**Who and why**
- A home builder with a small, fenced lawn wants it kept short without weekly mowing. He assembles and repairs the machine himself with hand tools.

**Product**
- A small lawn-mowing robot with two driven wheels. It runs straight until it bumps into something, backs off, turns away and goes on.
- One is built a year.

**Goals**
- Mow 40 m² on one charge: one hour's run, 12 V supply.
- Travel at 0.2 to 0.3 m/s, on slopes up to 10°.
- Leave the grass 35 to 50 mm high.

**Site**
- Edging at least 80 mm high surrounds the lawn.
- Dry weather, 5 to 40 °C air; dark surfaces reach 70 °C in the sun. Stored indoors.
- Stones and edges give knocks of 100 N at the running gear and 90 N at whatever encloses the blades.

**Limits**
- In running order at most 450 mm wide, 420 mm long and 230 mm high, to pass between planters and under a bench.
- At most 4.5 kg, for carrying in one hand.

**Safety**
- A 5.6 mm child's finger probe must not reach the blades; reach distances follow ISO 13857. Any larger opening to the blades lies at least 120 mm in from the chassis edge.
- Power to wheels and blades is cut within half a second when a stop control is struck, or the robot is lifted or tipped past 45°, without relying on software. It stays off until restarted by hand.

**Cost**
- At most 600 euros for bought parts, material and outside work. No tooling.
- Blades and wearing parts can be replaced without special tools.

The designer's answer:

**What the lawn asks of the wheels**

I size the drive at the brief's limits: 4.5 kg on 10°. The slope takes 44 N x sin 10° = 7.7 N. Rolling in grass, at an assumed 0.15 of the weight, takes 6.6 N. With wheels of 80 mm radius that is 14.3 N x 0.08 m = 1.14 N m, or 0.57 N m a wheel.

A brushed 12 V gearmotor with 168:1 gives 0.59 N m rated and 1.77 N m at its 3 A limit. At 32 rpm the robot runs at π x 0.16 m x 32 / 60 = 0.27 m/s.

**Cutting height sets the deck, and the deck sets the wheels**

The cutter motor stands on the deck and drives the disc directly. A belt wouldn't make the robot lower, as the battery's terminals stand 77 mm above the deck and the motor's 74 mm, and it adds a bearing and a wearing part. The shaft reaches 17 mm below the deck's top. Disc and blade bush take another 3.1 mm, so a deck top at 62 mm puts the cutting edge at 42 mm.

Gearmotors hung under the deck would allow small wheels, but with an axle 18 mm below the deck the gearboxes would run about 21 mm above the ground, in the grass. I set them on top. Their axle lies 18 mm above the deck, and 62 + 18 gives the 80 mm radius.

**One plate that stands the motor's heat**

The units mount on one flat plate, 325 x 310 x 5 mm. I expect the cutter motor's can to reach up to 85 °C under the cover, to be tested, and PVC would soften at its screws. Aluminium of the same thickness would add about 0.65 kg and use up nearly all of the mass margin. Phenolic laminate weighs 0.7 kg, bears the heat and the weather, and is milled and drilled from sheet.

**A wheel with no outer bearing**

I estimate the centre of mass 43 mm behind the axle, so the wheels carry about four fifths of 37 N. Less the wheel's own weight, each shaft sees about 12 N. Gearboxes of this size allow about 10 N. An outer bearing would need a bracket outside each wheel, more width and more money. Instead the adapter's collar runs 0.5 mm from the gearbox bearing, and I accepted the excess as a wear risk. The 100 N knocks in the check below overturn that choice.

The load still acts 43.5 mm from the foot's 1 mm upright: 12 x 43.5 = 522 N mm, or 130 MPa in a 24 mm wide strip before any knock. A small nylon saddle under the can's tail takes that moment instead.

The wheel centre is nylon, and its turned polyurethane tyre stretches over two small rings. A knurled aluminium adapter joins it to the shaft.

**Blades that give way, in a basket**

A fixed bar blade would send every stone's blow into the motor shaft. Three stainless blades pivot on a 120 mm aluminium disc and fold back. They sweep 151 mm. In an hour that is 0.151 x 0.27 x 3,600 = about 147 m², or 3.7 passes over 40 m², which random turning needs.

An open skirt would leave the blades within a finger's reach. A printed nylon basket encloses them, with 3.6 mm slots that run fore and aft so that grass can stand up through them. From outside a slot it is 11.4 mm to the corner of a blade that has swung back by 20°, its widest reach. Slots of 5 mm would let more grass through, with 63 % of the floor open between the ties instead of 55 %, but for younger children ISO 13857 then asks 20 mm, which they would miss by 8.6 mm. Up to 4 mm it asks only 2 mm from the age of 3, and 3.6 mm leaves room for a print tolerance of 0.3 mm. One rear window lets clippings fall and lets a key in; it lies 123.5 mm from the nearest plate edge. The basket's floor runs 28 mm above the ground, so it combs the uncut grass, and that drag isn't in my sum.

**The castor is also the lift switch**

A castor trails behind, with a 50 x 22 mm wheel. Its stem turns and slides in a brass bush. When the robot is lifted the stem drops 3 mm, and its steel disc leaves an inductive sensor that reaches 1.5 mm. A separate feeler would be one more part to clog.

A 100 N knock at the castor's axle acts 28 mm below the bush and bends the 7.93 mm stem at 58 MPa, or about 170 MPa with a notch factor of 3 at the disc's corner. Stainless steel 420 yields at about 345 MPa even when annealed.

**Feeling the edging**

Motor current alone could sense a wall, but the wheels would first push against it until they stall or slip. I use three lever microswitches at the front edge. A light PVC bar, 394 mm long and 51 to 67 mm above the ground, hangs on the outer two levers. They trip after 2.8 mm, and rubber buffers stop the bar after 4 mm.

Printed arms on the bar run round keepers under the plate with 0.75 mm of side play. At 70 °C the bar outgrows the plate by about 146 mm x 60e-6 x 50 K = 0.44 mm a side. That leaves 0.31 mm, and the arms must be printed and glued to within it for the bar to stay free. Lower obstacles pass under the bar and are felt by wheel current.

**Power, stops and leads**

The cutter takes 3 A, the wheels 1 A each and the logic 0.1 A. A 6 Ah LiFePO4 pack lasts 6 / 5.1 = 1.18 h. A lead-acid battery for the same hour weighs about 2.5 kg instead of 0.7, which would bring the robot to 5.6 kg.

A self-holding main relay cuts everything when the red mushroom is struck, or after 0.2 s of lift or tilt past 30°. The cutter relay then shorts the cutter motor to brake it. A start button under the cover brings it back. At rest a 1 ohm path brakes the wheel motors, so that pushing the robot can't start it; it has to be carried.

The wheel motors' heavy leads and the bumper's thin pairs leave through one rounded 14 mm port in the cover's left wall, with slack for its swing.

**Single parts at a single price**

With one robot and no tooling, the cover is a bought polypropylene food box on two hinges. Powder printing a box that takes up 6 litres would eat into the 600 euros. Odd shapes are sintered nylon, flat metal is laser cut, round parts are turned, and the battery frame is sawn teak. Motors, switches, hinges and screws are stock goods.

**Assembly and service**

The battery frame goes on the plate first, then the drives, wheels and castor. The relay board comes next on its bracket, followed by cutter motor, disc, guard and the motor's cage. Switches and bumper, stop button, rear boards, battery and cover complete it. The cover swings 96°, until its front wall rests on a screw of the middle switch, which opens the battery, boards and charging socket. After a run the can at 85 °C could burn a hand in there, so an open nylon cage stands 2 mm off it on the sides that the relay board doesn't cover. Two of the guard's screws hold the cage from above; with them out it lifts off, which also clears the way to the main switch's plug. How much it hinders cooling is to be tested. A blade changes from below with one key.

**Check against the brief**

- Volume, one a year: met, with no tooling.
- 12 V and one hour: met at rated load with a new pack, 1.18 h; once it holds less than 85 % of its 6 Ah it must be replaced.
- 40 m² on a charge: to be tested; turning time is not counted.
- Speed: met at rated load, 0.27 m/s against 0.2 to 0.3. On the level the motors run faster, so the controller must hold them to 35 rpm at most; that setting has to be worked out.
- Slope of 10°: not shown. The rated 0.59 N m exceeds the 0.57 N m by under 4 %, on an assumed rolling drag and without the basket's. Both drags have to be measured, and a stronger gearmotor chosen if they ask for more. Grip of the smooth tyres is to be tested.
- Grass height: the blades cut at 42 mm, not adjustable; how well the grass stands up through the basket is to be tested.
- Edging of 80 mm: met head-on; the bar meets it over its full height. The wheels' screw heads stand 2.5 mm beyond the bar's ends, so a glancing run along the edging is to be tested.
- Knocks: the castor's stem holds. Its fork and screws, and the guard at 90 N, are to be tested. At the drive wheels the need is missed, as 100 N is ten times what the gearboxes allow: each wheel needs bearings of its own, to be worked out within the 51 mm of width left, and the bumper bar must grow with the track. An edge of 20 mm or more may stop the castor from rest.
- Size: met, 399 wide, 373 long with the castor trailing, 199 high, against 450, 420 and 230.
- Mass: met by estimate, 3.8 kg against 4.5.
- Finger probe and openings: met; 3.6 mm slots stop the probe, and the window lies 123.5 mm in.
- ISO 13857: met at the slots from the age of 3, with 11.4 mm to the blades against the 2 mm that it asks behind slots of at most 4 mm. The window meets only the brief's own 120 mm rule, as the standard asks 850 mm or more behind an opening of that size; whether that rule is meant to stand in for it has to be asked of the buyer.
- Power cut: met by design at once for the mushroom, and at 0.2 s for tilt and for a lift that frees the castor. Missed when only the front or one side is lifted, since the castor then stays down and power is cut only past 30°. Each drive must hinge together with its wheel's bearings, so that it drops when its wheel leaves the ground and a switch releases the main relay, also after 0.2 s. To have room to drop it must stand higher above the plate, and that travel has to be worked out together with the cutting height. The disc's run-down is to be tested.
- Weather and heat: to be tested, above all the cutter motor's heat in its cage under the cover and a full-speed hit on the bar's end in hot sun. The cover's port has no gland, so this is a dry-weather machine.
- Cost: not costed; the parts and outside work must be priced against the 600 euros before release. The food box, brushed motors, stock parts and lack of tooling serve it.
- Replacement without special tools: met for blades and wheels, which are held by screws; a bumper switch also needs soldering, and an outer one a new cable tie.
- Assembly with hand tools: not shown for the blade nuts and wheel adapters, which are pressed in; a bench vice has to be tried.

The model below has neither the wheels' own bearings nor the hinged drives yet, and size and mass must be checked again with them. I hold back its release for both.

design.py (build123d, millimetres) builds the pieces and their assembly, and ends with product, the parts list, where each made piece names the folder of its shop programs. Its other words: bodies: what moves as one, the first standing still; joins: how the copies of a body hold; joints: a tree, each at 0 in the pose drawn; stops: copies that meet at the end of a range; couples: gears, screws, belts and cables; followers: pushed along until they touch; rolls: how it runs on the floor; cables: drawn only; order: each copy with the way it comes from, and how far; show: about six seconds of the product at work; along: threaded on before the wire is fixed; in_place: wound, tied or threaded where it sits; yearly: how many are made in a year; spec: the ratings, loads, sizes and flows of such a product; turn: leaves its place by turning; drives: what moves each axis; tools: tool points with their payload; unit: two parts of one bought reducer or screw. Part 1 of 3:

FILE: design.py
"""Two-wheeled bump-and-turn lawn robot. The axle lies along x at y = 0 and the bumper faces -y; left and right are as seen from the front."""

from math import acos, atan2, cos, degrees, hypot, pi, radians, sin, tan

from build123d import *


SHEET, SHEET_R = 1.52, 1.52  # 16 gauge steel and its inside bend radius
CLEAR = {2: 2.4, 2.5: 2.9, 3: 3.4, 4: 4.5, 5: 5.5, 6: 6.6}  # clearance holes
BELOW = (Align.CENTER, Align.CENTER, Align.MAX)
ABOVE = (Align.CENTER, Align.CENTER, Align.MIN)
SIDES = (-1, 1)

# Base plate
PLATE_W, PLATE_L, PLATE_T = 325, 310, 5
PLATE_FRONT = -99
DECK = 62  # top of the plate
UNDER = DECK - PLATE_T
LEAD_HOLE, LEAD_HOLE_D = (68, 125), 10  # way of the main switch's leads
GROMMET_D, GROMMET_BORE, GROMMET_LIP, GROMMET_BARB = 13, 7.6, 1.6, 0.4
TAPE_X, TAPE_Y, TAPE_W, TAPE_T = 62, 137, 23.5, 0.2

# Wheels; z runs outward along the axle from the wheel's middle
WHEEL_D, WHEEL_W, TRACK = 160, 25, 369
AXLE_Z = WHEEL_D / 2
RIM_D, RIM_LIP, WEB_T, DISH_R = 140, 5, 9, 3
BOSS_D, BOSS_W, NOSE_D, NOSE_H, EDGE_R = 38, 22, 22, 2, 1.5
TYRE_R, TYRE_STRETCH, TYRE_PROUD = 2, 2, 0.3
BARB_Z, BARB_W, BARB_H = 6, 2, 0.5  # two rings on the rim bite into the tyre
ADAPTER_D, ADAPTER_L, ADAPTER_TIGHT = 12, 23.5, 0.08
COLLAR_D, COLLAR_L = 22, 6
SHAFT_D, SHAFT_FLAT, SHAFT_BORE_L = 6, 0.5, 13.5  # 6 mm gearmotor shaft with a flat 12 long
HUB_THREAD_L = 11.5  # M6
LEAD_IN = 0.5

# Gearmotor; x runs outward from the face of the can. The wheel overhangs with no outer bearing, and puts 12 N on the shaft.
GEARMOTOR_X = 141
AXLE_H = AXLE_Z - DECK
CAN_D, CAN_L, CAP_L, CAN_WALL = 30, 35, 5, 1
GEARBOX_D, GEARBOX_L = 35, 24
FOOT_L, FOOT_W, FOOT_T = 39, 41.6, 1
FOOT_HOLES = [(x, s * 17.25) for x in (-5, -33) for s in SIDES]  # the catalogue's 28 x 34.5
PINION_R, GEAR_R, GEAR_STAGES = 1.75, 6.3, 4  # pitch circles
RATIO = round((GEAR_R / PINION_R) ** GEAR_STAGES)
LAY_R = PINION_R + GEAR_R + 0.05
SHAFT_END = 39
TAG_Y, TAG_END = 10, -45
CAP_NOTCHES, CAP_NOTCH = 4, (3, 3, 1.5)  # the can's lugs are bent into them
SADDLE_X, SADDLE_L, SADDLE_W, SADDLE_H = -29, 10, 14, 3.5  # the can's tail bears on it, which takes the wheel's moment off the foot's upright

# Cutter: a 775 frame motor with a 5 mm shaft, a 17.5 boss and two M4 holes 29 apart
CUTTER_Y = 20.5
CUTTER_D, CUTTER_CAN_L, CUTTER_CAP_L = 44, 58, 9
CUTTER_BOSS_D, CUTTER_HOLES, CUTTER_SHAFT_D, CUTTER_SHAFT_L = 17.5, 29, 5, 17
CUTTER_FLAT_L, END_SCREW_D, END_THREAD_L = 11, 2.5, 7  # the shaft has a flat for the set screw, and is tapped for the screw that holds the hub up
CAP_RIBS, CAP_RIB_W, CAP_POCKET = 6, 1.6, (8.5, 19.5, 1.2)  # radii and depth of the pockets between the ribs
CUTTER_TAG_X = 15
CAPACITOR_D, CAPACITOR_T, CAPACITOR_LEG, CAPACITOR_WIRE, CAPACITOR_ASIDE = 9, 2.4, 8, 0.5, 8
DISC_TOP, DISC_D, DISC_T = DECK - CUTTER_SHAFT_L, 120, 1.9  # the shaft's end stands on the floor of the hub, which sets the cut at 42
HUB_D, HUB_L, HUB_FLANGE_D, HUB_FLANGE_T = 16, 11.5, 32, 4.5
HUB_PILOT_D, HUB_PILOT_L, HUB_SCREW_R, HUB_SET_Z = 10, 3, 12, 8
CLINCH_HOLE = 5.4  # M4 self-clinching nuts, so that a blade is changed with one key
BLADES, BLADE_PIVOT_R = 3, 50
BLADE_REACH, BLADE_W, BLADE_T, BLADE_BEVEL = 25, 18, 0.91, 25
BUSH_D, BUSH_L, BUSH_HEAD_D, BUSH_HEAD_T, BUSH_BORE, BLADE_PLAY = 7, 1.2, 12, 1.5, 4.2, 0.3

# Basket round and under the blades. Its slots run fore and aft, so that the grass stands up through them. They are at most 4 wide as printed and 12 or more
# from the blades (ISO 13857 asks 2 from the age of 3), and stop a child's finger probe of 5.6
GUARD_BORE, GUARD_H, GUARD_WALL, GUARD_FLOOR, GUARD_NOSE = 164, 29, 6, 6, 8
GUARD_SLOTS, GUARD_SLOT_W, GUARD_BAR, GUARD_BAND = 24, 3.6, 3, 6
GUARD_TIE_W, GUARD_TIE_R = 4, 46  # the ties between the bars lie behind the blades' first pass
GUARD_WINDOW = (76.2, 60)  # clippings fall out and blades are changed here, 120 or more from every edge of the plate
GUARD_LUG_W, GUARD_LUG_T, GUARD_SCREW_R, GUARD_SCREW_TURNS = 14, 8, 76, (0, 180, 270)
INSERT_D, INSERT_L = 4, 5  # M3 heat-set insert

# Open cage that keeps a hand off the cutter motor's hot can. Its two arms lie under the heads of the guard's side screws
CAGE_BORE, CAGE_WALL, CAGE_H, CAGE_BAND, CAGE_GAP = 48, 2, 60, 5, 36
CAGE_SLOT_W, CAGE_SLOT_TURNS, CAGE_ARM_W, CAGE_ARM_T = 5, range(-30, 211, 20), 10, 2

# Angle bracket
BRACKET_W, BRACKET_H, BRACKET_FOOT = 114, 63, 40.5
BRACKET_Y = -9.5  # rear face of the upright
BRACKET_BOLTS = [(s * 31, -17.5) for s in SIDES]
BRACKET_HOLES = [(s * 25.5, z) for s in SIDES for z in (10, 57)]  # the lower two stand clear of the bend
BRACKET_HOLES.append((-52, 42))  # prop behind the terminals

# Castor. Its stem turns and slides, dry, in the stud, and drops when the robot is lifted
CASTOR_Y, STUD_D, STUD_L = 200, 10, 27
CASTOR_DROP, STEM_HEAD_T = 3, 2  # the stud's top is the head of the stem's screw, above a neck as long as the drop
STUD_BORE, STUD_SEAT = 8, 10.1
STUD_TOP = PLATE_T + STUD_L - STEM_HEAD_T - CASTOR_DROP  # above its flange
FLANGE_D, FLANGE_W, FLANGE_T, FLANGE_SCREW_R = 38, 22, 3, 14
THRUST_D, SENSOR_GAP = 12, 0.8
STEM_D, STEM_THREAD_L, STEM_PILOT_L = 7.93, 9.5, 1.3  # M5
TARGET_D, TARGET_T, TARGET_RIM, TARGET_SEAT_D = 40, 3.5, 1.5, 33  # the stem's disc carries the fork, and the lift sensor looks at it
FORK_TOP = UNDER - FLANGE_T - SENSOR_GAP - TARGET_T
STEM_TOP = UNDER + STUD_TOP + CASTOR_DROP - FORK_TOP
FORK_W, FORK_L, FORK_EYE_R, FORK_HOLE_D, FORK_SKIRT, FORK_SCREW_R = 30, 18, 7, 8.1, 9, 8.5
TRAIL, CASTOR_D, CASTOR_W, CASTOR_CROWN = 32, 50, 22, 5  # the largest wheel that swings under the plate; its tread runs 4 clear all round
CASTOR_HUB_D, CASTOR_HUB_W = 14, 29
SLEEVE_D, SLEEVE_BORE, CASTOR_BORE = 7.9, 5.2, 8
SENSOR_AT, SENSOR_D, SENSOR_L = (0, CASTOR_Y - 17), 5, 25  # inductive, M5 x 0.5, inside the cover; it reaches 1.5

# Battery and its frame
BATTERY, BATTERY_LID_T = (118, 48, 70), 0.6  # a cased pack of twelve 18650 cells that fills the frame
STRIP_W, STRIP_H, FRAME_W, SIDE_STRIP_L = 15, 14, 152, 50
FRAME_Y = 99.5  # inner face of the rear strip
BATTERY_Y = FRAME_Y - 0.5 - BATTERY[1] / 2
BATTERY_TAB_X, BATTERY_TAB_Y = 42, -16
POST_X, POST_D, POST_H = 40, 10, 10  # two posts stop the battery toward the front
POST_SPOTS = [(s * POST_X, BATTERY_Y - BATTERY[1] / 2 - 0.5 - POST_D / 2) for s in SIDES]
STRAP_W, STRAP_T, STRAP_WAY_W, STRAP_WAY_H = 12, 1, 13, 1.5  # the strap is threaded under the side strips
REAR_STRIP_SCREWS, SIDE_STRIP_SCREWS = (-60, 60), (-15.5, 15.5)
WOOD_PILOT, WOOD_PILOT_L = 2.1, 11.5

# Boards stand on edge with their parts toward the rear; on them x runs to the robot's left and y up
BOARD_T, BOARD_HOLE = 1.6, 3.2
CARRIER_X, CARRIER_W, CARRIER_H, CARRIER_T = -20, 94, 70, 3
CARRIER_Y = FRAME_Y + STRIP_W
CARRIER_SCREWS = (-25, 25)
STACK_Z = 98
CONTROLLER, CONTROLLER_GAP = (86, 64), 10
CONTROLLER_HOLES = [(a * 38, b * 16) for a in SIDES for b in SIDES]
CONTROLLER_Y = CARRIER_Y + CARRIER_T + CONTROLLER_GAP
SHIELD, SHIELD_SHIFT = (72, 64), 8
PITCH, HEADER_PINS, HEADER_X, HEADER_Y = 2.54, 18, 14, 28  # 0.1 inch headers
SOCKET_H, PIN_STRIP_H = 8.5, 6
SHIELD_Y = CONTROLLER_Y + BOARD_T + SOCKET_H + PIN_STRIP_H
SHIELD_PLUGS = {"left motor": (31, 15), "right motor": (31, 3), "supply": (31, -9), "link": (14, -19)}
RELAY_BOARD, RELAY_X, RELAY_Z, RELAY_GAP = (103, 60), -20.5, 96, 4
RELAY_Y = BRACKET_Y + RELAY_GAP
RELAY_HOLES = [(RELAY_X - x, DECK + z - RELAY_Z) for x, z in BRACKET_HOLES]
RELAY_PLUGS = {"battery": (16, 25), "cutter": (40, 25), "supply": (44, 12), "link": (28, -24), "main switch": (-46, 11), "lift sensor": (44, -25.5),
               "left bumper": (45, 1), "middle bumper": (45, -8), "right bumper": (45, -17)}
TERMINAL_PITCH, VH_PITCH, XH_PITCH = 5, 3.96, 2.5  # screw terminals, JST VH and JST XH

# Main switch: a mushroom stop button that stands on the red patch behind the cover, with its back and leads in a housing under the plate
STOP_AT, STOP_D, STOP_HOLE_D, STOP_DEPTH, STOP_THREAD_L = (98, 195), 16, 16.2, 18, 10  # 16 mm panel hole
BEZEL_D, BEZEL_H, BUTTON_D, BUTTON_H, BUTTON_STEM_D, BUTTON_TRAVEL = 20, 4, 24, 7, 10, 3
STOP_NUT_FLATS, STOP_NUT_T = 19, 3
HOUSING_L = hypot(LEAD_HOLE[0] - STOP_AT[0], LEAD_HOLE[1] - STOP_AT[1])
HOUSING_RADII, HOUSING_H, HOUSING_WALL, HOUSING_EDGE = (14.5, 9), 15.5, 2, 4
STOP_HOLES, EAR_W, EAR_T, DRAIN_D = [(30, s * 19) for s in SIDES], 10, 3, 2.5

# Cover; x runs along it to the rear
COVER_W, COVER_L, COVER_H, COVER_T, COVER_DRAFT = 174, 252, 136, 1.5, 2
COVER_Y, COVER_CORNER, COVER_EDGE = 63.5, 24, 8
RIB_Z, RIB_T, RIB_OUT, RIB_GAP = 9.5, 2.5, 4.5, 116
RING, RING_R, RING_W, RING_H = (207, 123), 15, 3, 1
GATE_D, GATE_DEPTH = 12, 0.4
PORT_Y, PORT_Z, PORT_D, PORT_EDGE = -21, 139, 14, 0.6

# Butt hinges; x runs along the pin
HINGE_X, HINGE_L, HINGE_MIDDLE, HINGE_H = 32, 48, 24, 5
LEAF_W, LEAF_T, KNUCKLE_D, HINGE_PIN_D = 17.5, 1.2, 5.2, 2.6
HINGE_HOLES = [(s * 16, 11) for s in SIDES]
HINGE_Z = DECK + HINGE_H
HINGE_Y = COVER_Y - COVER_L / 2 + (HINGE_H - TAPE_T) * tan(radians(COVER_DRAFT)) - HINGE_H / cos(radians(COVER_DRAFT))
COVER_SWING = 96

# Bumper; a switch's origin is its pivot, with x along the lever
SWITCH_L, SWITCH_W, SWITCH_T = 19.8, 10.2, 6.4
SWITCH_PITCH, SWITCH_HEEL, SWITCH_FACE = 146, 2.3, -2.5
SWITCH_Y, SWITCH_Z = -98.5, DECK + SWITCH_T / 2
SWITCH_MIDDLE = SWITCH_L / 2 - SWITCH_HEEL
SWITCH_HOLE_D, SWITCH_HOLES = 2.35, [(SWITCH_MIDDLE + s * 9.5 / 2, SWITCH_FACE + 7.3) for s in SIDES]
SWITCH_TAGS = [SWITCH_MIDDLE + k * 8.1 for k in (-1, 0, 1)]  # common, make, break
LEVER_L, LEVER_H, LEVER_T, LEVER_ROOT, PLUNGER_X = 26.5, 4, 0.3, 1.9, 4.9
BAR_L, BAR_H, BAR_W, BAR_WALL = 394, 16, 7, 1.3
BAR_Y, BAR_TOP = -108, SWITCH_Z + LEVER_H / 2  # rear and top faces
TIE_X, TIE_W, TIE_T, TIE_POCKET = SWITCH_PITCH - SWITCH_MIDDLE + LEVER_L, 4.6, 1.1, 1.3
LEVER_SWING = 10  # 4.7 mm at the bar and 0.85 at the plunger, which trips at 0.5, after 2.8 at the bar

# A rubber buffer on the plate's edge under each switch takes the blow. Two arms under the bar lie loosely round keepers
# on the outer switches' screws, so that the bar can neither shift sideways off its levers nor be pulled away
BUFFER = (20, 5, PLATE_T)
BAR_TRAVEL, BUFFER_SQUEEZE = PLATE_FRONT - BUFFER[1] - BAR_Y, 2  # a knock at full speed squeezes one buffer by 1.4: the lever flexes by the last 0.7, and the bar stays clear of the case
BAR_ROCK = 0.72  # one end on its buffer and the other on its keeper
KEEPER_Y = SWITCH_Y + SWITCH_HOLES[0][1]
KEEPER_W, KEEPER_L, KEEPER_ROOF, KEEPER_FLANGE_T, NUT_POCKET = 18, 7, 2.5, 2.5, 4.1
ARM_W, ARM_T, ARM_TAIL, ARM_PLAY, GLUE_LINE = 26, 3, 4, 0.4, 0.1
ARM_SIDE_PLAY = 0.75  # the bar grows more than the plate in the sun, and must still slide on its keepers
ARM_TOP = BAR_TOP - BAR_H


def at(point, z=(0, 0, 1), x=None):
    """A place whose z axis points along z."""
    return Plane(point, x_dir=x, z_dir=z).location


UP, DOWN, REAR, FORE, LEFT, RIGHT = (0, 0, 1), (0, 0, -1), (0, 1, 0), (0, -1, 0), (-1, 0, 0), (1, 0, 0)
GEARMOTORS = [Location((s * GEARMOTOR_X, 0, AXLE_Z), (0, 0, 90 - 90 * s)) for s in SIDES]
WHEELS = [at((s * TRACK / 2, 0, AXLE_Z), (s, 0, 0), UP) for s in SIDES]
CUTTER = Location((0, CUTTER_Y, DECK))
DISC = Location((0, CUTTER_Y, DISC_TOP))
BLADE_PIVOTS = [DISC * Rot(Z=90 + 360 / BLADES * k) * Pos(BLADE_PIVOT_R, 0, -DISC_T) for k in range(BLADES)]
BRACKET = Location((0, BRACKET_Y, DECK))
CASTOR = Location((0, CASTOR_Y, FORK_TOP), (0, 0, 180))
STUD = Location((0, CASTOR_Y, UNDER))
CASTOR_AXLE = at((0, CASTOR_Y - TRAIL, CASTOR_D / 2), RIGHT, REAR)
REAR_STRIP = Location((0, FRAME_Y + STRIP_W / 2, DECK))
SIDE_STRIPS = [Location((s * (FRAME_W - STRIP_W) / 2, FRAME_Y - SIDE_STRIP_L / 2, DECK), (0, 0, 90)) for s in SIDES]
CARRIER = at((CARRIER_X, CARRIER_Y, DECK), REAR, LEFT)
CONTROLLER_AT = at((CARRIER_X, CONTROLLER_Y, STACK_Z), REAR, LEFT)
SHIELD_AT = at((CARRIER_X - SHIELD_SHIFT, SHIELD_Y, STACK_Z), REAR, LEFT)
RELAY_AT = at((RELAY_X, RELAY_Y, RELAY_Z), REAR, LEFT)
STOP = Location((*STOP_AT, DECK + TAPE_T))
HOUSING = at((*STOP_AT, UNDER), UP, (LEAD_HOLE[0] - STOP_AT[0], LEAD_HOLE[1] - STOP_AT[1], 0))
TAPES = [Location((TAPE_X, TAPE_Y + k * TAPE_W, DECK)) for k in range(3)]
COVER = Location((0, COVER_Y, DECK + TAPE_T), (0, 0, 90))
HINGES = [Location((s * HINGE_X, HINGE_Y, HINGE_Z)) for s in SIDES]
COVER_LEAVES = [hinge * Rot(X=90 - COVER_DRAFT) for hinge in HINGES]
SWITCHES = [Location((x + way * -SWITCH_MIDDLE, SWITCH_Y, SWITCH_Z), (0, 90 - 90 * way, 0)) for x, way in ((-SWITCH_PITCH, -1), (0, -1), (SWITCH_PITCH, 1))]


def spots(places, points):
    """Where these points of each placed piece lie on the plate."""
    return [tuple((place * Pos(*point)).position)[:2] for place in places for point in points]


FOOT_SPOTS = spots(GEARMOTORS, FOOT_HOLES)
HINGE_SPOTS = spots(HINGES, [(x, -y) for x, y in HINGE_HOLES])
SWITCH_SPOTS = spots(SWITCHES, SWITCH_HOLES)
BOLT_SPOTS = spots([BRACKET], BRACKET_BOLTS)
CUTTER_SPOTS = spots([CUTTER], [(s * CUTTER_HOLES / 2, 0) for s in SIDES])
FRAME_SPOTS = spots([REAR_STRIP], [(x, 0) for x in REAR_STRIP_SCREWS]) + spots(SIDE_STRIPS, [(x, 0) for x in SIDE_STRIP_SCREWS])
STOP_SPOTS = spots([HOUSING], STOP_HOLES)
STUD_SPOTS = spots([STUD], [(s * FLANGE_SCREW_R, 0) for s in SIDES])
GUARD_SPOTS = spots([CUTTER * Rot(Z=turn) for turn in GUARD_SCREW_TURNS], [(GUARD_SCREW_R, 0)])
WOOD_SINK_D, SUNK_HEAD_D, TOP_SINK_D, CUTTER_SEAT_D = 6.4, 6.72, 7, 18
SUNK_SPOTS = STOP_SPOTS + STUD_SPOTS
PLATE_HOLES = {CLEAR[2]: SWITCH_SPOTS, CLEAR[3]: FOOT_SPOTS + HINGE_SPOTS + GUARD_SPOTS + POST_SPOTS, CLEAR[4]: CUTTER_SPOTS, CLEAR[5]: [SENSOR_AT], CLEAR[6]: BOLT_SPOTS,
               STUD_SEAT: [(0, CASTOR_Y)]}
PLATE_WINDOWS = {CUTTER_SEAT_D: (0, CUTTER_Y), LEAD_HOLE_D: LEAD_HOLE, STOP_HOLE_D: STOP_AT}
PITCHES = {2.5: 0.45, 3: 0.5, 4: 0.7, 5: 0.8, 6: 1}  # metric coarse


def drilled(d, depth):
    """Cuts a hole with a 118 degree point down from each active location."""
    Cylinder(d / 2, depth, align=BELOW, mode=Mode.SUBTRACT)
    with Locations((0, 0, -depth)):
        Cone(0, d / 2, d / 2 / tan(radians(59)), align=BELOW, mode=Mode.SUBTRACT)


def turned(*points):
    """A half section of (radius, z) points, for revolving about z."""
    with BuildSketch(Plane.XZ) as section:
        Polygon(*points, align=None)
    return section.sketch


# ---------------------------------------------------------------- made pieces

def make_base_plate():
    with BuildPart() as plate:
        with BuildSketch():
            with Locations((0, PLATE_FRONT + PLATE_L / 2)):
                Rectangle(PLATE_W, PLATE_L)
            for d, places in PLATE_HOLES.items():
                with Locations(*places):
                    Circle(d / 2, mode=Mode.SUBTRACT)
            for d, place in PLATE_WINDOWS.items():
                with Locations(place):
                    Circle(d / 2, mode=Mode.SUBTRACT)
        extrude(amount=PLATE_T)
        with Locations(*[at((x, y, 0), DOWN) for x, y in FRAME_SPOTS]):
            CounterSinkHole(CLEAR[3] / 2, WOOD_SINK_D / 2, counter_sink_angle=90)
        with Locations(*[(x, y, PLATE_T) for x, y in SUNK_SPOTS]):
            CounterSinkHole(CLEAR[3] / 2, TOP_SINK_D / 2, counter_sink_angle=90)  # under the tape and beside the stud
    return plate.part


def make_wheel_centre():
    dish, side = (BOSS_D / 2, RIM_D / 2 - RIM_LIP), WHEEL_W / 2 - TYRE_PROUD
    with BuildPart() as wheel:
        with BuildSketch(Plane.XZ) as section:
            Polygon((ADAPTER_D / 2, 0), (RIM_D / 2, 0), (RIM_D / 2, BARB_Z - BARB_W / 2), (RIM_D / 2 + BARB_H, BARB_Z), (RIM_D / 2, BARB_Z + BARB_W / 2),
                    (RIM_D / 2, side), (dish[1], side), (dish[1], WEB_T / 2), (dish[0], WEB_T / 2), (dish[0], BOSS_W / 2), (ADAPTER_D / 2, BOSS_W / 2), align=None)
            fillet([v for v in section.vertices() if abs(v.Y - WEB_T / 2) < 0.01], DISH_R)
            fillet([v for v in section.vertices() if v.Y > BOSS_W / 2 - 0.01 and min(abs(v.X - r) for r in dish) < 0.01], EDGE_R)
            mirror(about=Plane.XZ)
        revolve(axis=Axis.Z)
        with Locations((0, 0, BOSS_W / 2)):
            Cylinder(NOSE_D / 2, NOSE_H, align=ABOVE)
        Hole(ADAPTER_D / 2)
        chamfer([e for e in wheel.edges().filter_by(GeomType.CIRCLE) if abs(e.radius - ADAPTER_D / 2) < 0.01 and abs(e.center().Z + BOSS_W / 2) < 0.01], LEAD_IN)
    return wheel.part


def make_tyre():
    with BuildPart() as tyre:
        Cylinder(WHEEL_D / 2, WHEEL_W)
        fillet(tyre.edges().filter_by(GeomType.CIRCLE), TYRE_R)
        Hole((RIM_D - TYRE_STRETCH) / 2)
    return tyre.part


def make_wheel_adapter():
    """z = 0 is the shoulder that the wheel is pressed against; the body is knurled."""
    body_r = (ADAPTER_D + ADAPTER_TIGHT) / 2
    with BuildPart() as adapter:
        revolve(turned((0, -COLLAR_L), (COLLAR_D / 2 - LEAD_IN, -COLLAR_L), (COLLAR_D / 2, LEAD_IN - COLLAR_L), (COLLAR_D / 2, 0), (body_r, 0),
                       (body_r, ADAPTER_L - LEAD_IN), (body_r - LEAD_IN, ADAPTER_L), (0, ADAPTER_L)), Axis.Z)
        Hole((6 - PITCHES[6]) / 2)
        with Locations(at((0, 0, -COLLAR_L), DOWN)):
            drilled(SHAFT_D - 0.2, SHAFT_BORE_L + 1)
            CounterSinkHole(SHAFT_D / 2, SHAFT_D / 2 + LEAD_IN, SHAFT_BORE_L, 90)
        with Locations((0, 0, ADAPTER_L)):
            Cylinder(3, HUB_THREAD_L, align=BELOW, mode=Mode.SUBTRACT)
        with Locations(at((0, 0, -COLLAR_L / 2), RIGHT)):
            Cylinder(1.5, COLLAR_D / 2, align=ABOVE, mode=Mode.SUBTRACT)  # M3 set screw
    return adapter.part


def make_cutter_hub():
    """z = 0 is the face that the disc is screwed to, and the floor that the end screw draws against the shaft."""
    with BuildPart() as hub:
        revolve(turned((0, -HUB_PILOT_L), (HUB_PILOT_D / 2 - 0.3, -HUB_PILOT_L), (HUB_PILOT_D / 2, 0.3 - HUB_PILOT_L), (HUB_PILOT_D / 2, 0), (HUB_FLANGE_D / 2, 0),
                       (HUB_FLANGE_D / 2, HUB_FLANGE_T), (HUB_D / 2, HUB_FLANGE_T), (HUB_D / 2, HUB_L - LEAD_IN), (HUB_D / 2 - LEAD_IN, HUB_L), (0, HUB_L)), Axis.Z)
        with Locations((0, 0, HUB_L)):
            CounterSinkHole(CUTTER_SHAFT_D / 2, CUTTER_SHAFT_D / 2 + LEAD_IN, HUB_L, 90)
        Hole(CLEAR[END_SCREW_D] / 2)
        with PolarLocations(HUB_SCREW_R, BLADES, 30):
            Cylinder(1.5, HUB_FLANGE_T, align=ABOVE, mode=Mode.SUBTRACT)  # M3
        with Locations(at((0, 0, HUB_SET_Z), REAR)):
            Cylinder(2, HUB_D / 2, align=ABOVE, mode=Mode.SUBTRACT)  # M4 set screw
    return hub.part


def make_cutter_disc():
    with BuildPart() as disc:
        with BuildSketch():
            Circle(DISC_D / 2)
            Circle(HUB_PILOT_D / 2 + 0.1, mode=Mode.SUBTRACT)
            with PolarLocations(HUB_SCREW_R, BLADES, 30):
                Circle(CLEAR[3] / 2, mode=Mode.SUBTRACT)
            with PolarLocations(BLADE_PIVOT_R, BLADES, 90):
                Circle(CLINCH_HOLE / 2, mode=Mode.SUBTRACT)
        extrude(amount=-DISC_T)
    return disc.part


def blade_outline():
    with BuildSketch() as outline:
        Circle(BLADE_W / 2)
        Rectangle(BLADE_REACH, BLADE_W, align=(Align.MIN, Align.CENTER))
        Circle((BUSH_D + BLADE_PLAY) / 2, mode=Mode.SUBTRACT)
    return outline.sketch


def make_blade():
    """Both long edges are ground, so that a blunt blade can be turned over."""
    land = BLADE_T / tan(radians(BLADE_BEVEL))
    with BuildPart() as blade:
        extrude(blade_outline(), BLADE_T)
        with BuildSketch(Plane.YZ):
            Polygon((BLADE_W / 2, 0), (BLADE_W / 2, BLADE_T), (BLADE_W / 2 - land, BLADE_T), align=None)
            mirror(about=Plane.YZ)
        extrude(amount=BLADE_REACH, both=True, mode=Mode.SUBTRACT)
    return blade.part


def make_blade_bush():
    with BuildPart() as bush:
        Cylinder(BUSH_D / 2, BUSH_L, align=BELOW)
        with Locations((0, 0, -BUSH_L)):
            Cylinder(BUSH_HEAD_D / 2, BUSH_HEAD_T, align=BELOW)
        Hole(BUSH_BORE / 2)
    return bush.part


def make_blade_guard():
    """z = 0 lies against the plate."""
    inside, outside, pitch = GUARD_BORE / 2, GUARD_BORE / 2 + GUARD_WALL, GUARD_SLOT_W + GUARD_BAR
    lugs, behind = [Rot(Z=turn) * Pos(GUARD_SCREW_R) for turn in GUARD_SCREW_TURNS], (Align.CENTER, Align.MIN)
    with BuildPart() as guard:
        with BuildSketch(Plane.XZ) as section:
            Polygon((0, -GUARD_H), (outside, -GUARD_H), (outside, 0), (inside, 0), (inside, GUARD_FLOOR - GUARD_H), (0, GUARD_FLOOR - GUARD_H), align=None)
            fillet(section.vertices().sort_by_distance((outside, -GUARD_H, 0))[0], GUARD_NOSE)
        revolve(axis=Axis.Z)
        with BuildSketch(Plane.XZ):
            with Locations((0, -GUARD_BAND - GUARD_H / 2)), GridLocations(pitch, 0, GUARD_SLOTS, 1):
                SlotOverall(GUARD_H, GUARD_SLOT_W, rotation=90)
        extrude(amount=GUARD_BORE, both=True, mode=Mode.SUBTRACT)
        with BuildSketch(Plane.XY.offset(-GUARD_H)):  # ties
            Circle(GUARD_TIE_R)
            Circle(GUARD_TIE_R - GUARD_TIE_W, mode=Mode.SUBTRACT)
            Rectangle(GUARD_BORE, GUARD_BORE, align=behind, mode=Mode.SUBTRACT)
            Rectangle(GUARD_SLOTS * pitch - 2, GUARD_TIE_W, align=behind)
            Rectangle(GUARD_WINDOW[0] + 2 * GUARD_BAR, GUARD_WINDOW[1] + 2 * GUARD_TIE_W, align=behind)
        extrude(amount=GUARD_FLOOR)
        with BuildSketch(Plane.XY.offset(-GUARD_H)):
            with Locations((0, GUARD_TIE_W)):
                RectangleRounded(*GUARD_WINDOW, GUARD_TIE_W, align=behind)
        extrude(amount=GUARD_FLOOR, mode=Mode.SUBTRACT)
        with BuildSketch():
            with Locations(*lugs):
                Circle(GUARD_LUG_W / 2)
                Rectangle(inside + GUARD_WALL / 2 - GUARD_SCREW_R, GUARD_LUG_W, align=(Align.MIN, Align.CENTER))
                Circle(INSERT_D / 2, mode=Mode.SUBTRACT)
        extrude(amount=-GUARD_LUG_T)
    return guard.part


def make_motor_cage():
    """z = 0 lies on the plate; the gap faces the relay board."""
    middle, rise = (CAGE_BORE + CAGE_WALL) / 2, (CAGE_H - CAGE_BAND) / 2
    with BuildPart() as cage:
        with BuildSketch():
            Circle(middle + CAGE_WALL / 2)
            Circle(CAGE_BORE / 2, mode=Mode.SUBTRACT)
            Rectangle(CAGE_GAP, CAGE_BORE, align=(Align.CENTER, Align.MAX), mode=Mode.SUBTRACT)
        extrude(amount=CAGE_H)
        with Locations(*[Rot(Z=turn) * Pos(middle, 0, (CAGE_BAND + rise) / 2 + k * rise) for turn in CAGE_SLOT_TURNS for k in (0, 1)]):
            Box(3 * CAGE_WALL, CAGE_SLOT_W, rise - CAGE_BAND, mode=Mode.SUBTRACT)
        with BuildSketch():  # arms
            SlotOverall(2 * GUARD_SCREW_R + CAGE_ARM_W, CAGE_ARM_W)
            Circle(middle, mode=Mode.SUBTRACT)
            with Locations(*[(s * GUARD_SCREW_R, 0) for s in SIDES]):
                Circle(CLEAR[3] / 2, mode=Mode.SUBTRACT)
        extrude(amount=CAGE_ARM_T)
    return cage.part


def make_motor_saddle():
    """z = 0 lies on the foot's sole."""
    with BuildPart() as saddle:
        Box(SADDLE_L, SADDLE_W, SADDLE_H, align=ABOVE)
        along_x(CAN_D, -SADDLE_L, SADDLE_L, z=AXLE_H - FOOT_T, mode=Mode.SUBTRACT)
    return saddle.part


def angle_section(foot, height):
    """A bent angle in the YZ plane, with its outer corner at the origin, its foot toward -y and its leg toward z."""
    with BuildSketch(Plane.YZ) as section:
        Polygon((0, 0), (0, height), (-SHEET, height), (-SHEET, SHEET), (-foot, SHEET), (-foot, 0), align=None)
        fillet(section.vertices().sort_by_distance((0, 0, 0))[0], SHEET_R + SHEET)
        fillet(section.vertices().sort_by_distance((-SHEET, SHEET, 0))[0], SHEET_R)
    return section.sketch


def make_angle_bracket():
    with BuildPart() as bracket:
        extrude(angle_section(BRACKET_FOOT, BRACKET_H), BRACKET_W / 2, both=True)
        with Locations(*BRACKET_BOLTS):
            Hole(CLEAR[6] / 2)
        with Locations(*[at((x, 0, z), REAR) for x, z in BRACKET_HOLES]):
            Hole(CLEAR[3] / 2)
    return bracket.part


def housing_outline(inset):
    """Round the switch at the origin and the leads' hole on the x axis."""
    ends = [(x, r - inset) for x, r in zip((0, HOUSING_L), HOUSING_RADII)]
    lean = acos((HOUSING_RADII[0] - HOUSING_RADII[1]) / HOUSING_L)
    with BuildSketch() as outline:
        Polygon(*[(x + r * cos(lean), s * r * sin(lean)) for s in SIDES for x, r in ends[::-s]], align=None)
        for x, r in ends:
            with Locations((x, 0)):
                Circle(r)
    return outline.sketch


def make_switch_housing():
    """z = 0 lies against the plate."""
    with BuildPart() as housing:
        extrude(housing_outline(0), -HOUSING_H)
        fillet(housing.edges().group_by(Axis.Z)[0], HOUSING_EDGE)
        with BuildSketch():
            SlotCenterPoint((STOP_HOLES[0][0], 0), STOP_HOLES[0], EAR_W)
        extrude(amount=-EAR_T)
        extrude(housing_outline(HOUSING_WALL), HOUSING_WALL - HOUSING_H, mode=Mode.SUBTRACT)
        fillet(housing.faces().filter_by(Plane.XY).sort_by(Axis.Z)[1].edges(), HOUSING_EDGE - HOUSING_WALL)
        with Locations(*STOP_HOLES):
            Hole(CLEAR[3] / 2)
        with Locations((HOUSING_L / 2, 0)):
            Hole(DRAIN_D / 2)
    return housing.part


def make_castor_stem():
    """z = 0 is the top of the fork."""
    r = STEM_D / 2
    with BuildPart() as stem:
        revolve(turned((0, -STEM_PILOT_L), (r - 0.3, -STEM_PILOT_L), (r, 0.3 - STEM_PILOT_L), (r, 0), (TARGET_SEAT_D / 2, 0), (TARGET_D / 2, TARGET_T - TARGET_RIM),
                       (TARGET_D / 2, TARGET_T), (r, TARGET_T), (r, STEM_TOP - 0.3), (r - 0.3, STEM_TOP), (0, STEM_TOP)), Axis.Z)
        with Locations((0, 0, STEM_TOP)):
            drilled(5 - PITCHES[5], STEM_THREAD_L + 2)
            Cylinder(2.5, STEM_THREAD_L, align=BELOW, mode=Mode.SUBTRACT)  # M5
        with PolarLocations(FORK_SCREW_R, 2):
            Hole(1.5)  # M3
    return stem.part


def make_castor_stud():
    """The stem's bush. z = 0 is the top of its flange, which lies under the plate."""
    bore, r, thrust = STUD_BORE / 2, STUD_D / 2, -FLANGE_T - SENSOR_GAP
    with BuildPart() as stud:
        revolve(turned((bore + LEAD_IN, thrust), (THRUST_D / 2, thrust), (THRUST_D / 2, -FLANGE_T), (FLANGE_D / 2, -FLANGE_T), (FLANGE_D / 2, 0), (r, 0),
                       (r, STUD_TOP - 0.3), (r - 0.3, STUD_TOP), (bore, STUD_TOP), (bore, thrust + LEAD_IN)), Axis.Z)
        Box(2 * FLANGE_D, FLANGE_W, 4 * STUD_TOP, mode=Mode.INTERSECT)
        with PolarLocations(FLANGE_SCREW_R, 2):
            Hole(1.5)  # M3
    return stud.part


def fork_cheek():
    """One cheek, with x along the trail and y up from the top of the fork."""
    eye = (TRAIL, CASTOR_D / 2 - FORK_TOP)
    with BuildSketch() as cheek:
        with BuildLine():
            Polyline((FORK_L / 2, -FORK_SKIRT), (FORK_L / 2, 0), (-FORK_L / 2, 0), (-FORK_L / 2, -FORK_SKIRT))
            touch = []
            for way in SIDES:
                corner = (way * FORK_L / 2, -FORK_SKIRT)
                toward = (corner[0] - eye[0], corner[1] - eye[1])
                turn = atan2(toward[1], toward[0]) - way * acos(FORK_EYE_R / hypot(*toward))
                touch.append((eye[0] + FORK_EYE_R * cos(turn), eye[1] + FORK_EYE_R * sin(turn)))
                Line(corner, touch[-1])
            ThreePointArc(touch[0], (eye[0], eye[1] - FORK_EYE_R), touch[1])
        make_face()
        with Locations(eye):
            Circle(CLEAR[5] / 2, mode=Mode.SUBTRACT)
    return cheek.sketch


def make_castor_fork():
    with BuildPart() as fork:
        with BuildSketch(Plane.XZ):
            with Locations((0, -FORK_TOP)):
                RectangleRounded(FORK_W + 2 * SHEET, 2 * FORK_TOP, SHEET_R + SHEET)
                RectangleRounded(FORK_W, 2 * (FORK_TOP - SHEET), SHEET_R, mode=Mode.SUBTRACT)
        extrude(amount=TRAIL + FORK_L, both=True)
        extrude(Plane.YZ * fork_cheek(), FORK_W, both=True, mode=Mode.INTERSECT)
        Hole(FORK_HOLE_D / 2)
        with PolarLocations(FORK_SCREW_R, 2):
            Hole(CLEAR[3] / 2)
    return fork.part


def make_castor_wheel():
    with BuildPart() as wheel:
        Cylinder(CASTOR_D / 2, CASTOR_W)
        fillet(wheel.edges().filter_by(GeomType.CIRCLE), CASTOR_CROWN)
        Cylinder(CASTOR_HUB_D / 2, CASTOR_HUB_W)
        Hole(CASTOR_BORE / 2)
    return wheel.part


def make_castor_sleeve():
    with BuildPart() as sleeve:
        Cylinder(SLEEVE_D / 2, FORK_W)
        chamfer(sleeve.edges().filter_by(GeomType.CIRCLE), 0.3)
        Hole(SLEEVE_BORE / 2)
    return sleeve.part


def make_rear_strip():
    with BuildPart() as strip:
        Box(FRAME_W, STRIP_W, STRIP_H, align=ABOVE)
        with Locations(*[at((x, 0, 0), DOWN) for x in REAR_STRIP_SCREWS], *[at((CARRIER_X + x, STRIP_W / 2, STRIP_H / 2), REAR) for x in CARRIER_SCREWS]):
            drilled(WOOD_PILOT, WOOD_PILOT_L)
    return strip.part


def make_side_strip():
    with BuildPart() as strip:
        Box(SIDE_STRIP_L, STRIP_W, STRIP_H, align=ABOVE)
        Box(STRAP_WAY_W, STRIP_W, STRAP_WAY_H, align=ABOVE, mode=Mode.SUBTRACT)
        with Locations(*[at((x, 0, 0), DOWN) for x in SIDE_STRIP_SCREWS]):
            drilled(WOOD_PILOT, WOOD_PILOT_L)
    return strip.part


def carrier_outline():
    with BuildSketch() as outline:
        Rectangle(CARRIER_W, CARRIER_H, align=(Align.CENTER, Align.MIN))
        with Locations(*[(x, y + STACK_Z - DECK) for x, y in CONTROLLER_HOLES], *[(x, STRIP_H / 2) for x in CARRIER_SCREWS]):
            Circle(CLEAR[3] / 2, mode=Mode.SUBTRACT)
    return outline.sketch


def make_board_carrier():
    with BuildPart() as carrier:
        extrude(carrier_outline(), CARRIER_T)
        with Locations(*[(x, STRIP_H / 2, CARRIER_T) for x in CARRIER_SCREWS]):
            CounterSinkHole(CLEAR[3] / 2, WOOD_SINK_D / 2, counter_sink_angle=90)
    return carrier.part


def bare_board(size, holes=()):
    with BuildPart() as board:
        with BuildSketch():
            Rectangle(*size)
            if holes:
                with Locations(*holes):
                    Circle(BOARD_HOLE / 2, mode=Mode.SUBTRACT)
        extrude(amount=BOARD_T)
    return board.part


def make_controller_board():
    return bare_board(CONTROLLER, CONTROLLER_HOLES)


def make_motor_shield():
    return bare_board(SHIELD)


def make_relay_board():
    return bare_board(RELAY_BOARD, RELAY_HOLES)


BAR_SECTION = [(s * y, s * z) for s in SIDES for y, z in (
    (BAR_W / 2, -BAR_H / 2), (BAR_W / 2, BAR_H / 2), (BAR_W / 2 - BAR_WALL, BAR_H / 2), (BAR_W / 2 - BAR_WALL, BAR_WALL / 2),
    (BAR_WALL - BAR_W / 2, BAR_WALL / 2), (BAR_WALL - BAR_W / 2, BAR_H / 2))]


def make_bumper_bar():
    with BuildPart() as bar:
        with BuildSketch(Plane.YZ):
            Polygon(*BAR_SECTION, align=None)
        extrude(amount=BAR_L / 2, both=True)
    return bar.part


def make_bumper_arm():
    """Its tongue is bonded into the bar's lower channel. The origin lies on the keeper's axis, level with the bar's lower edge."""
    channel, tongue, rear = BAR_Y - BAR_W / 2 - KEEPER_Y, BAR_W - 2 * (BAR_WALL + GLUE_LINE), KEEPER_L / 2 + ARM_TAIL
    front, step, rail, web = channel - tongue / 2, PLATE_FRONT - KEEPER_Y, UNDER - ARM_PLAY - ARM_TOP, (BAR_H - BAR_WALL) / 2
    with BuildPart() as arm:
        with BuildSketch(Plane.YZ):
            Polygon((front, web), (front, 0), (front + ARM_T, -ARM_T), (rear, -ARM_T), (rear, rail), (step, rail), (step - rail, 0), (front + tongue, 0), (front + tongue, web), align=None)
        extrude(amount=ARM_W / 2, both=True)
        chamfer(arm.edges().filter_by(Axis.X).group_by(Axis.Z)[-1], LEAD_IN)
        with Locations((0, KEEPER_L / 2)):
            Box(KEEPER_W + 2 * ARM_SIDE_PLAY, KEEPER_L + BAR_TRAVEL + BUFFER_SQUEEZE, BAR_H, align=(Align.CENTER, Align.MAX, Align.CENTER), mode=Mode.SUBTRACT)
    return arm.part


def make_bumper_keeper():
    """z = 0 lies against the plate; the nuts of the switch's screws sit in its pockets."""
    post, screws = UNDER - ARM_TOP + ARM_T + ARM_PLAY, [(x - SWITCH_MIDDLE, 0) for x, _ in SWITCH_HOLES]
    with BuildPart() as keeper:
        Box(KEEPER_W, KEEPER_L, post, align=BELOW)
        chamfer(keeper.edges().group_by(Axis.Z)[-1], 0.3)
        with Locations((0, 0, -post)):
            Box(ARM_W, KEEPER_L + ARM_TAIL, KEEPER_FLANGE_T, align=BELOW)
        chamfer(keeper.edges().group_by(Axis.Z)[0], 1)
        with BuildSketch(Plane.XY.offset(-KEEPER_ROOF)):
            with Locations(*screws):
                RegularPolygon(NUT_POCKET / 2, 6, major_radius=False)
        extrude(amount=-post, mode=Mode.SUBTRACT)
        with Locations(*screws):
            Hole(CLEAR[2] / 2)
    return keeper.part


def make_bumper_buffer():
    with BuildPart() as buffer:
        Box(*BUFFER, align=ABOVE)
    return buffer.part


# ---------------------------------------------------------------- gearmotor, bought as one unit

def along_x(d, start, end, y=0, z=0, mode=Mode.ADD):
    """A cylinder along x."""
    with Locations(((start + end) / 2, y, z)):
        Cylinder(d / 2, abs(end - start), rotation=(0, 90, 0), mode=mode)


def armature_section(d, slot_d):
    """A three-pole lamination with its windings."""
    with BuildSketch() as section:
        Circle(d / 2)
        with PolarLocations(d / 2, 3):
            Rectangle(d - slot_d, d / 10, mode=Mode.SUBTRACT)
    return section.sketch


def magnet_section(outer_d, inner_d):
    with BuildSketch() as section:
        Circle(outer_d / 2)
        Circle(inner_d / 2, mode=Mode.SUBTRACT)
        Rectangle(outer_d, inner_d / 2, mode=Mode.SUBTRACT)
    return section.sketch


def make_drive_motor_can():
    """The can with its two ferrite magnets and its front bush."""
    bore = CAN_D - 2 * CAN_WALL
    with BuildPart() as can:
        along_x(CAN_D, -CAN_L, 0)
        along_x(bore, -CAN_L, -CAN_WALL, mode=Mode.SUBTRACT)
        along_x(7, -3, FOOT_T)
        along_x(2.05, -3, FOOT_T, mode=Mode.SUBTRACT)
        extrude(Plane.YZ.offset(-28) * magnet_section(bore + CAN_WALL, 20.6), 22)
    return can.part


def make_drive_motor_cap():
    end = -CAN_L - CAP_L
    with BuildPart() as cap:
        along_x(CAN_D, end, -CAN_L)
        fillet(cap.edges().sort_by(Axis.X)[0], 1)
        along_x(CAN_D - 2 * CAN_WALL, -CAN_L, 2 - CAN_L)
        along_x(10, end - 2.5, end)
        along_x(CAN_D - 5, end + 2, 2 - CAN_L, mode=Mode.SUBTRACT)
        along_x(2.05, end - 2.5, 0, mode=Mode.SUBTRACT)
        with Locations(*[(end, s * TAG_Y, 0) for s in SIDES]):
            Box(6, 0.5, 3, mode=Mode.SUBTRACT)
        with Locations(*[Rot(X=360 / CAP_NOTCHES * (k + 0.5)) * Pos(-CAN_L, 0, CAN_D / 2) for k in range(CAP_NOTCHES)]):
            Box(*CAP_NOTCH, align=(Align.MAX, Align.CENTER, Align.MAX), mode=Mode.SUBTRACT)
    return cap.part


def make_drive_motor_brush():
    """Solder tag, spring and carbon brush."""
    with BuildPart() as brush:
        with BuildSketch():
            Polygon((TAG_END, TAG_Y + 0.25), (TAG_END, TAG_Y - 0.25), (-35.5, TAG_Y - 0.25), (-35.5, 6), (-36.5, 6), (-36.5, 3.05), (-34, 3.05), (-34, 6),
                    (-35, 6), (-35, TAG_Y + 0.25), align=None)
        extrude(amount=1.5, both=True)
    return brush.part


def make_drive_armature():
    with BuildPart() as armature:
        along_x(2, -42, 6)
        along_x(6, -37, -32)  # commutator
        along_x(15, -31, -4)  # windings
        extrude(Plane.YZ.offset(-27) * armature_section(20, 15), 20)
        along_x(2 * PINION_R, 3, 6)
    return armature.part


def make_motor_label():
    with BuildPart() as label:
        along_x(CAN_D + 0.3, -20.5, -0.5)
        along_x(CAN_D, -CAN_L, 0, mode=Mode.SUBTRACT)
    return label.part


def make_motor_foot():
    with BuildPart() as foot:
        with BuildSketch(Plane.XY.offset(-AXLE_H)) as sole:
            with Locations((FOOT_T - FOOT_L / 2, 0)):
                RectangleRounded(FOOT_L, FOOT_W, 2.5)
            with Locations(*FOOT_HOLES):
                Circle(1.6, mode=Mode.SUBTRACT)
        extrude(amount=FOOT_T)
        with BuildSketch(Plane.YZ):
            Circle(GEARBOX_D / 2)
            Rectangle(24, AXLE_H, align=(Align.CENTER, Align.MAX))
            Circle(3.5, mode=Mode.SUBTRACT)
        extrude(amount=FOOT_T)
    return foot.part


def make_gearbox_frame():
    """Two plates on three pillars, the lay pin, and the sleeve bearing of the output shaft."""
    with BuildPart() as frame:
        for x in (FOOT_T, GEARBOX_L - 2):
            along_x(GEARBOX_D - 2, x, x + 2)
        for turn in (30, 150, 270):
            along_x(3.5, FOOT_T, GEARBOX_L, 13.5 * cos(radians(turn)), 13.5 * sin(radians(turn)))
        along_x(1.95, FOOT_T, GEARBOX_L, z=LAY_R)
        along_x(12, GEARBOX_L - 3.8, GEARBOX_L + 2)
        along_x(SHAFT_D + 0.04, 0, SHAFT_END, mode=Mode.SUBTRACT)
    return frame.part


def make_reduction_gear():
    """A wheel and its pinion as their pitch circles"""
    with BuildPart() as gear:
        along_x(2 * GEAR_R, 0, 2.5)
        along_x(2 * PINION_R, 0, 7.6)
        along_x(2, 0, 7.6, mode=Mode.SUBTRACT)
    return gear.part


def make_output_shaft():
    with BuildPart() as shaft:
        along_x(SHAFT_D - 0.02, 16, SHAFT_END)
        chamfer(shaft.edges().sort_by(Axis.X)[-1], 0.3)
        along_x(2 * GEAR_R, 15.5, 20)  # last wheel
        along_x(1.95, 6.5, 16)  # carries the second gear
        with Locations((SHAFT_END, 0, SHAFT_D / 2 - SHAFT_FLAT)):
            Box(12, SHAFT_D, 1, align=(Align.MAX, Align.CENTER, Align.MIN), mode=Mode.SUBTRACT)
    return shaft.part


def make_gearbox_cover():
    with BuildPart() as cover:
        along_x(GEARBOX_D, FOOT_T, FOOT_T + GEARBOX_L)
        fillet(cover.edges().sort_by(Axis.X)[-1], 2)
        along_x(GEARBOX_D - 2, FOOT_T, GEARBOX_L, mode=Mode.SUBTRACT)
        along_x(12, 0, SHAFT_END, mode=Mode.SUBTRACT)
    return cover.part


# ---------------------------------------------------------------- cutter motor, bought as one unit

def make_cutter_motor_can():
    """The can with its magnets and its front bearing; z = 0 is the mounting face."""
    with BuildPart() as can:
        Cylinder(CUTTER_D / 2, CUTTER_CAN_L, align=ABOVE)
        fillet(can.edges().sort_by(Axis.Z)[0], 1.5)
        with Locations((0, 0, 4)):
            Cylinder(CUTTER_D / 2 - 1.5, CUTTER_CAN_L, align=ABOVE, mode=Mode.SUBTRACT)
        Cylinder(CUTTER_BOSS_D / 2, 4.5, align=BELOW)
        Hole(CUTTER_SHAFT_D / 2 + 0.02)
        with PolarLocations(CUTTER_HOLES / 2, 2):
            Cylinder(2, 4, align=ABOVE, mode=Mode.SUBTRACT)  # M4
        extrude(Plane.XY.offset(11) * magnet_section(CUTTER_D - 2, 30), 34)
        with BuildSketch(Plane.XZ.rotated((0, 0, -55))):
            with Locations((0, CUTTER_CAN_L - 8)):
                SlotOverall(16, 5.5)  # cooling slots
        extrude(amount=CUTTER_D, both=True, mode=Mode.SUBTRACT)
        with Locations((0, 0, CUTTER_CAN_L / 2)), PolarLocations(CUTTER_D / 2, 2, 20):
            Box(2, 4, 4, mode=Mode.SUBTRACT)  # punched stops of the magnets
    return can.part

def make_cutter_motor_cap():
    top = CUTTER_CAN_L + CUTTER_CAP_L
    with BuildPart() as cap:
        with Locations((0, 0, CUTTER_CAN_L)):
            Cylinder(CUTTER_D / 2, CUTTER_CAP_L, align=ABOVE)
        fillet(cap.edges().sort_by(Axis.Z)[-1], 1.5)
        with Locations((0, 0, top)):
            Cylinder(6.5, 3, align=ABOVE)
        with Locations((0, 0, CUTTER_CAN_L)):
            Cylinder(CUTTER_D / 2 - 1.5, 2, align=BELOW)
            Cylinder(CUTTER_D / 2 - 3, 2 * (CUTTER_CAP_L - 2.5), mode=Mode.SUBTRACT)
        Hole(CUTTER_SHAFT_D / 2 + 0.02, 2 * top)
        with BuildSketch(Plane.XY.offset(top)):
            with PolarLocations(14, 4, 45):
                SlotOverall(9, 3, rotation=90)  # vents
            with PolarLocations(CUTTER_TAG_X, 2):
                Rectangle(0.6, 4.8)
        extrude(amount=-3, mode=Mode.SUBTRACT)
        with BuildSketch(Plane.XY.offset(top)):
            Circle(CAP_POCKET[1])
            Circle(CAP_POCKET[0], mode=Mode.SUBTRACT)
            with PolarLocations(CUTTER_D / 4, CAP_RIBS):
                Rectangle(CUTTER_D / 2, CAP_RIB_W, mode=Mode.SUBTRACT)
        extrude(amount=-CAP_POCKET[2], mode=Mode.SUBTRACT)
        with Locations((0, 0, CUTTER_CAN_L)), PolarLocations(CUTTER_D / 2, CAP_RIBS, 30):
            Box(2, CAP_RIB_W, CUTTER_CAP_L, align=ABOVE, mode=Mode.SUBTRACT)  # grooves in the rim
    return cap.part


def make_cutter_motor_brush():
    top = CUTTER_CAN_L + CUTTER_CAP_L
    with BuildPart() as brush:
        with BuildSketch(Plane.XZ):
            Polygon((CUTTER_TAG_X + 0.3, top + 7), (CUTTER_TAG_X - 0.3, top + 7), (CUTTER_TAG_X - 0.3, top - 6), (11, top - 6), (11, top - 4), (5.05, top - 4),
                    (5.05, top - 9), (11, top - 9), (11, top - 6.6), (CUTTER_TAG_X + 0.3, top - 6.6), align=None)
        extrude(amount=2.4, both=True)
    return brush.part


def make_cutter_armature():
    top = CUTTER_CAN_L + CUTTER_CAP_L
    with BuildPart() as armature:
        for d, start, end in ((CUTTER_SHAFT_D - 0.02, -CUTTER_SHAFT_L, top + 3.5), (8, 4.1, 8), (22, 7, 50), (10, 53, top - 2.6)):  # shaft, thrust collar, windings, commutator
            with Locations((0, 0, start)):
                Cylinder(d / 2, end - start, align=ABOVE)
        chamfer(armature.edges().sort_by(Axis.Z)[0], 0.3)
        extrude(Plane.XY.offset(13) * armature_section(29, 22), 30)
        with Locations((0, 0, -CUTTER_SHAFT_L)):
            Cylinder(END_SCREW_D / 2, END_THREAD_L, align=ABOVE, mode=Mode.SUBTRACT)
        with Locations((0, CUTTER_SHAFT_D / 2 - SHAFT_FLAT, -CUTTER_SHAFT_L)):
            Box(CUTTER_SHAFT_D, 1, CUTTER_FLAT_L, align=(Align.CENTER, Align.MIN, Align.MIN), mode=Mode.SUBTRACT)
    return armature.part


# ---------------------------------------------------------------- other bought pieces

def cover_section(z, inset=0):
    """The outline of the cover's wall at a height above its mouth."""
    inset += z * tan(radians(COVER_DRAFT))
    with BuildSketch(Plane.XY.offset(z)) as section:
        RectangleRounded(COVER_L - 2 * inset, COVER_W - 2 * inset, COVER_CORNER - inset)
    return section.sketch


def cover_body(inset):
    with BuildPart() as body:
        extrude(cover_section(0, inset), COVER_H - inset, taper=COVER_DRAFT)
        fillet(body.faces().sort_by(Axis.Z)[-1].edges(), COVER_EDGE - inset)
    return body.part


def make_cover():
    """A moulded food box. Its hinge holes and its port are drilled through, and its rib is pared away at the hinges, as it is fitted.
    The port's edges are rounded, since the leads slide through it as the cover opens."""
    port = (COVER.inverse() * Pos(-COVER_W / 2, PORT_Y, PORT_Z)).position
    with BuildPart() as cover:
        extrude(cover_section(RIB_Z, -RIB_OUT), RIB_T)
        fillet(cover.edges().group_by(Axis.Z)[0] + cover.edges().group_by(Axis.Z)[-1], 1)
        with Locations((-COVER_L / 2, 0, RIB_Z)):
            Box(4 * RIB_OUT, RIB_GAP, 4 * RIB_T, mode=Mode.SUBTRACT)  # room for the hinges
        add(cover_body(0))
        add(cover_body(COVER_T), mode=Mode.SUBTRACT)
        with BuildSketch(Plane.XY.offset(COVER_H)):
            RectangleRounded(*RING, RING_R)
            RectangleRounded(RING[0] - 2 * RING_W, RING[1] - 2 * RING_W, RING_R - RING_W, mode=Mode.SUBTRACT)
        extrude(amount=RING_H)
        with Locations((0, 0, COVER_H)):
            Cylinder(GATE_D / 2, GATE_DEPTH, align=BELOW, mode=Mode.SUBTRACT)
        with Locations(at(port, REAR)):
            Hole(PORT_D / 2, 10)
        fillet(cover.edges().filter_by(lambda edge: (edge.bounding_box().center() - port).length < PORT_D / 2 and edge.length > PORT_D), PORT_EDGE)
        with Locations(*[COVER.inverse() * leaf * Pos(x, y, -HINGE_H) for leaf in COVER_LEAVES for x, y in HINGE_HOLES]):
            Hole(CLEAR[3] / 2, 5)
    return cover.part


def make_switch_case():
    rear = SWITCH_FACE + SWITCH_W
    with BuildPart() as case:
        with Locations((SWITCH_MIDDLE, SWITCH_FACE + SWITCH_W / 2)):
            Box(SWITCH_L, SWITCH_W, SWITCH_T)
        with Locations(*[(0, 0, s * SWITCH_T / 2) for s in SIDES]):
            Box(6, 5.4, 1, mode=Mode.SUBTRACT)  # the lever's ears lie flush
        Cylinder(0.8, SWITCH_T)
        with Locations(*SWITCH_HOLES):
            Hole(SWITCH_HOLE_D / 2)
        with Locations((PLUNGER_X, SWITCH_FACE)):
            Box(4, 7, 3.4, mode=Mode.SUBTRACT)
        with Locations(*[(x, rear) for x in SWITCH_TAGS]):
            Box(0.5, 4, 3, align=(Align.CENTER, Align.MIN, Align.CENTER))
    return case.part


LEVER_LINE = [(-LEVER_ROOT, SWITCH_FACE - 1), (LEVER_ROOT, SWITCH_FACE - 1), (LEVER_L, BAR_Y - SWITCH_Y), (LEVER_L + 3, BAR_Y - SWITCH_Y + 0.4)]  # its front face


def make_switch_lever():
    with BuildPart() as lever:
        with BuildSketch():
            Polygon(*LEVER_LINE, *[(x, y + LEVER_T) for x, y in reversed(LEVER_LINE)], align=None)
        extrude(amount=LEVER_H / 2, both=True)
        with Locations((0, LEVER_LINE[0][1])):
            Box(2 * LEVER_ROOT, 5.4, SWITCH_T - 0.1, align=(Align.CENTER, Align.MIN, Align.CENTER))
            with Locations((0, LEVER_T)):
                Box(2 * LEVER_ROOT, 6, SWITCH_T - 0.1 - 2 * LEVER_T, align=(Align.CENTER, Align.MIN, Align.CENTER), mode=Mode.SUBTRACT)
        with Locations(LEVER_LINE[0]):
            Box(LEVER_T, 1, LEVER_H, align=(Align.MAX, Align.MIN, Align.CENTER))  # the heel bears on the case
        Hole(0.84)
    return lever.part


def make_switch_plunger():
    (x0, y0), (x1, y1) = LEVER_LINE[1:3]
    ends = (PLUNGER_X - 1.4, PLUNGER_X + 1.4)
    with BuildPart() as plunger:
        with BuildSketch():
            Polygon(*[(x, y0 + LEVER_T + (y1 - y0) * (x - x0) / (x1 - x0)) for x in ends], *[(x, -0.2) for x in reversed(ends)], align=None)
        extrude(amount=1.5, both=True)
    return plunger.part


def make_cable_tie():
    """Round the bar and the lever's tip; the origin is the bar's top rear edge."""
    inside = [(-BAR_W, 0), (-BAR_W, -BAR_H), (0, -BAR_H), (0, -LEVER_H - 3), (TIE_POCKET, -LEVER_H - 0.1), (TIE_POCKET, 0)]
    with BuildPart() as tie:
        with BuildSketch(Plane.YZ):
            Polygon(*inside, align=None)
            offset(amount=TIE_T)
            Polygon(*inside, align=None, mode=Mode.SUBTRACT)
        extrude(amount=TIE_W / 2, both=True)
        with Locations((0, TIE_POCKET + 3.3, 0)):
            Box(7.5, 5.6, 6)
            Box(TIE_W, 2, 6, mode=Mode.SUBTRACT)
    return tie.part
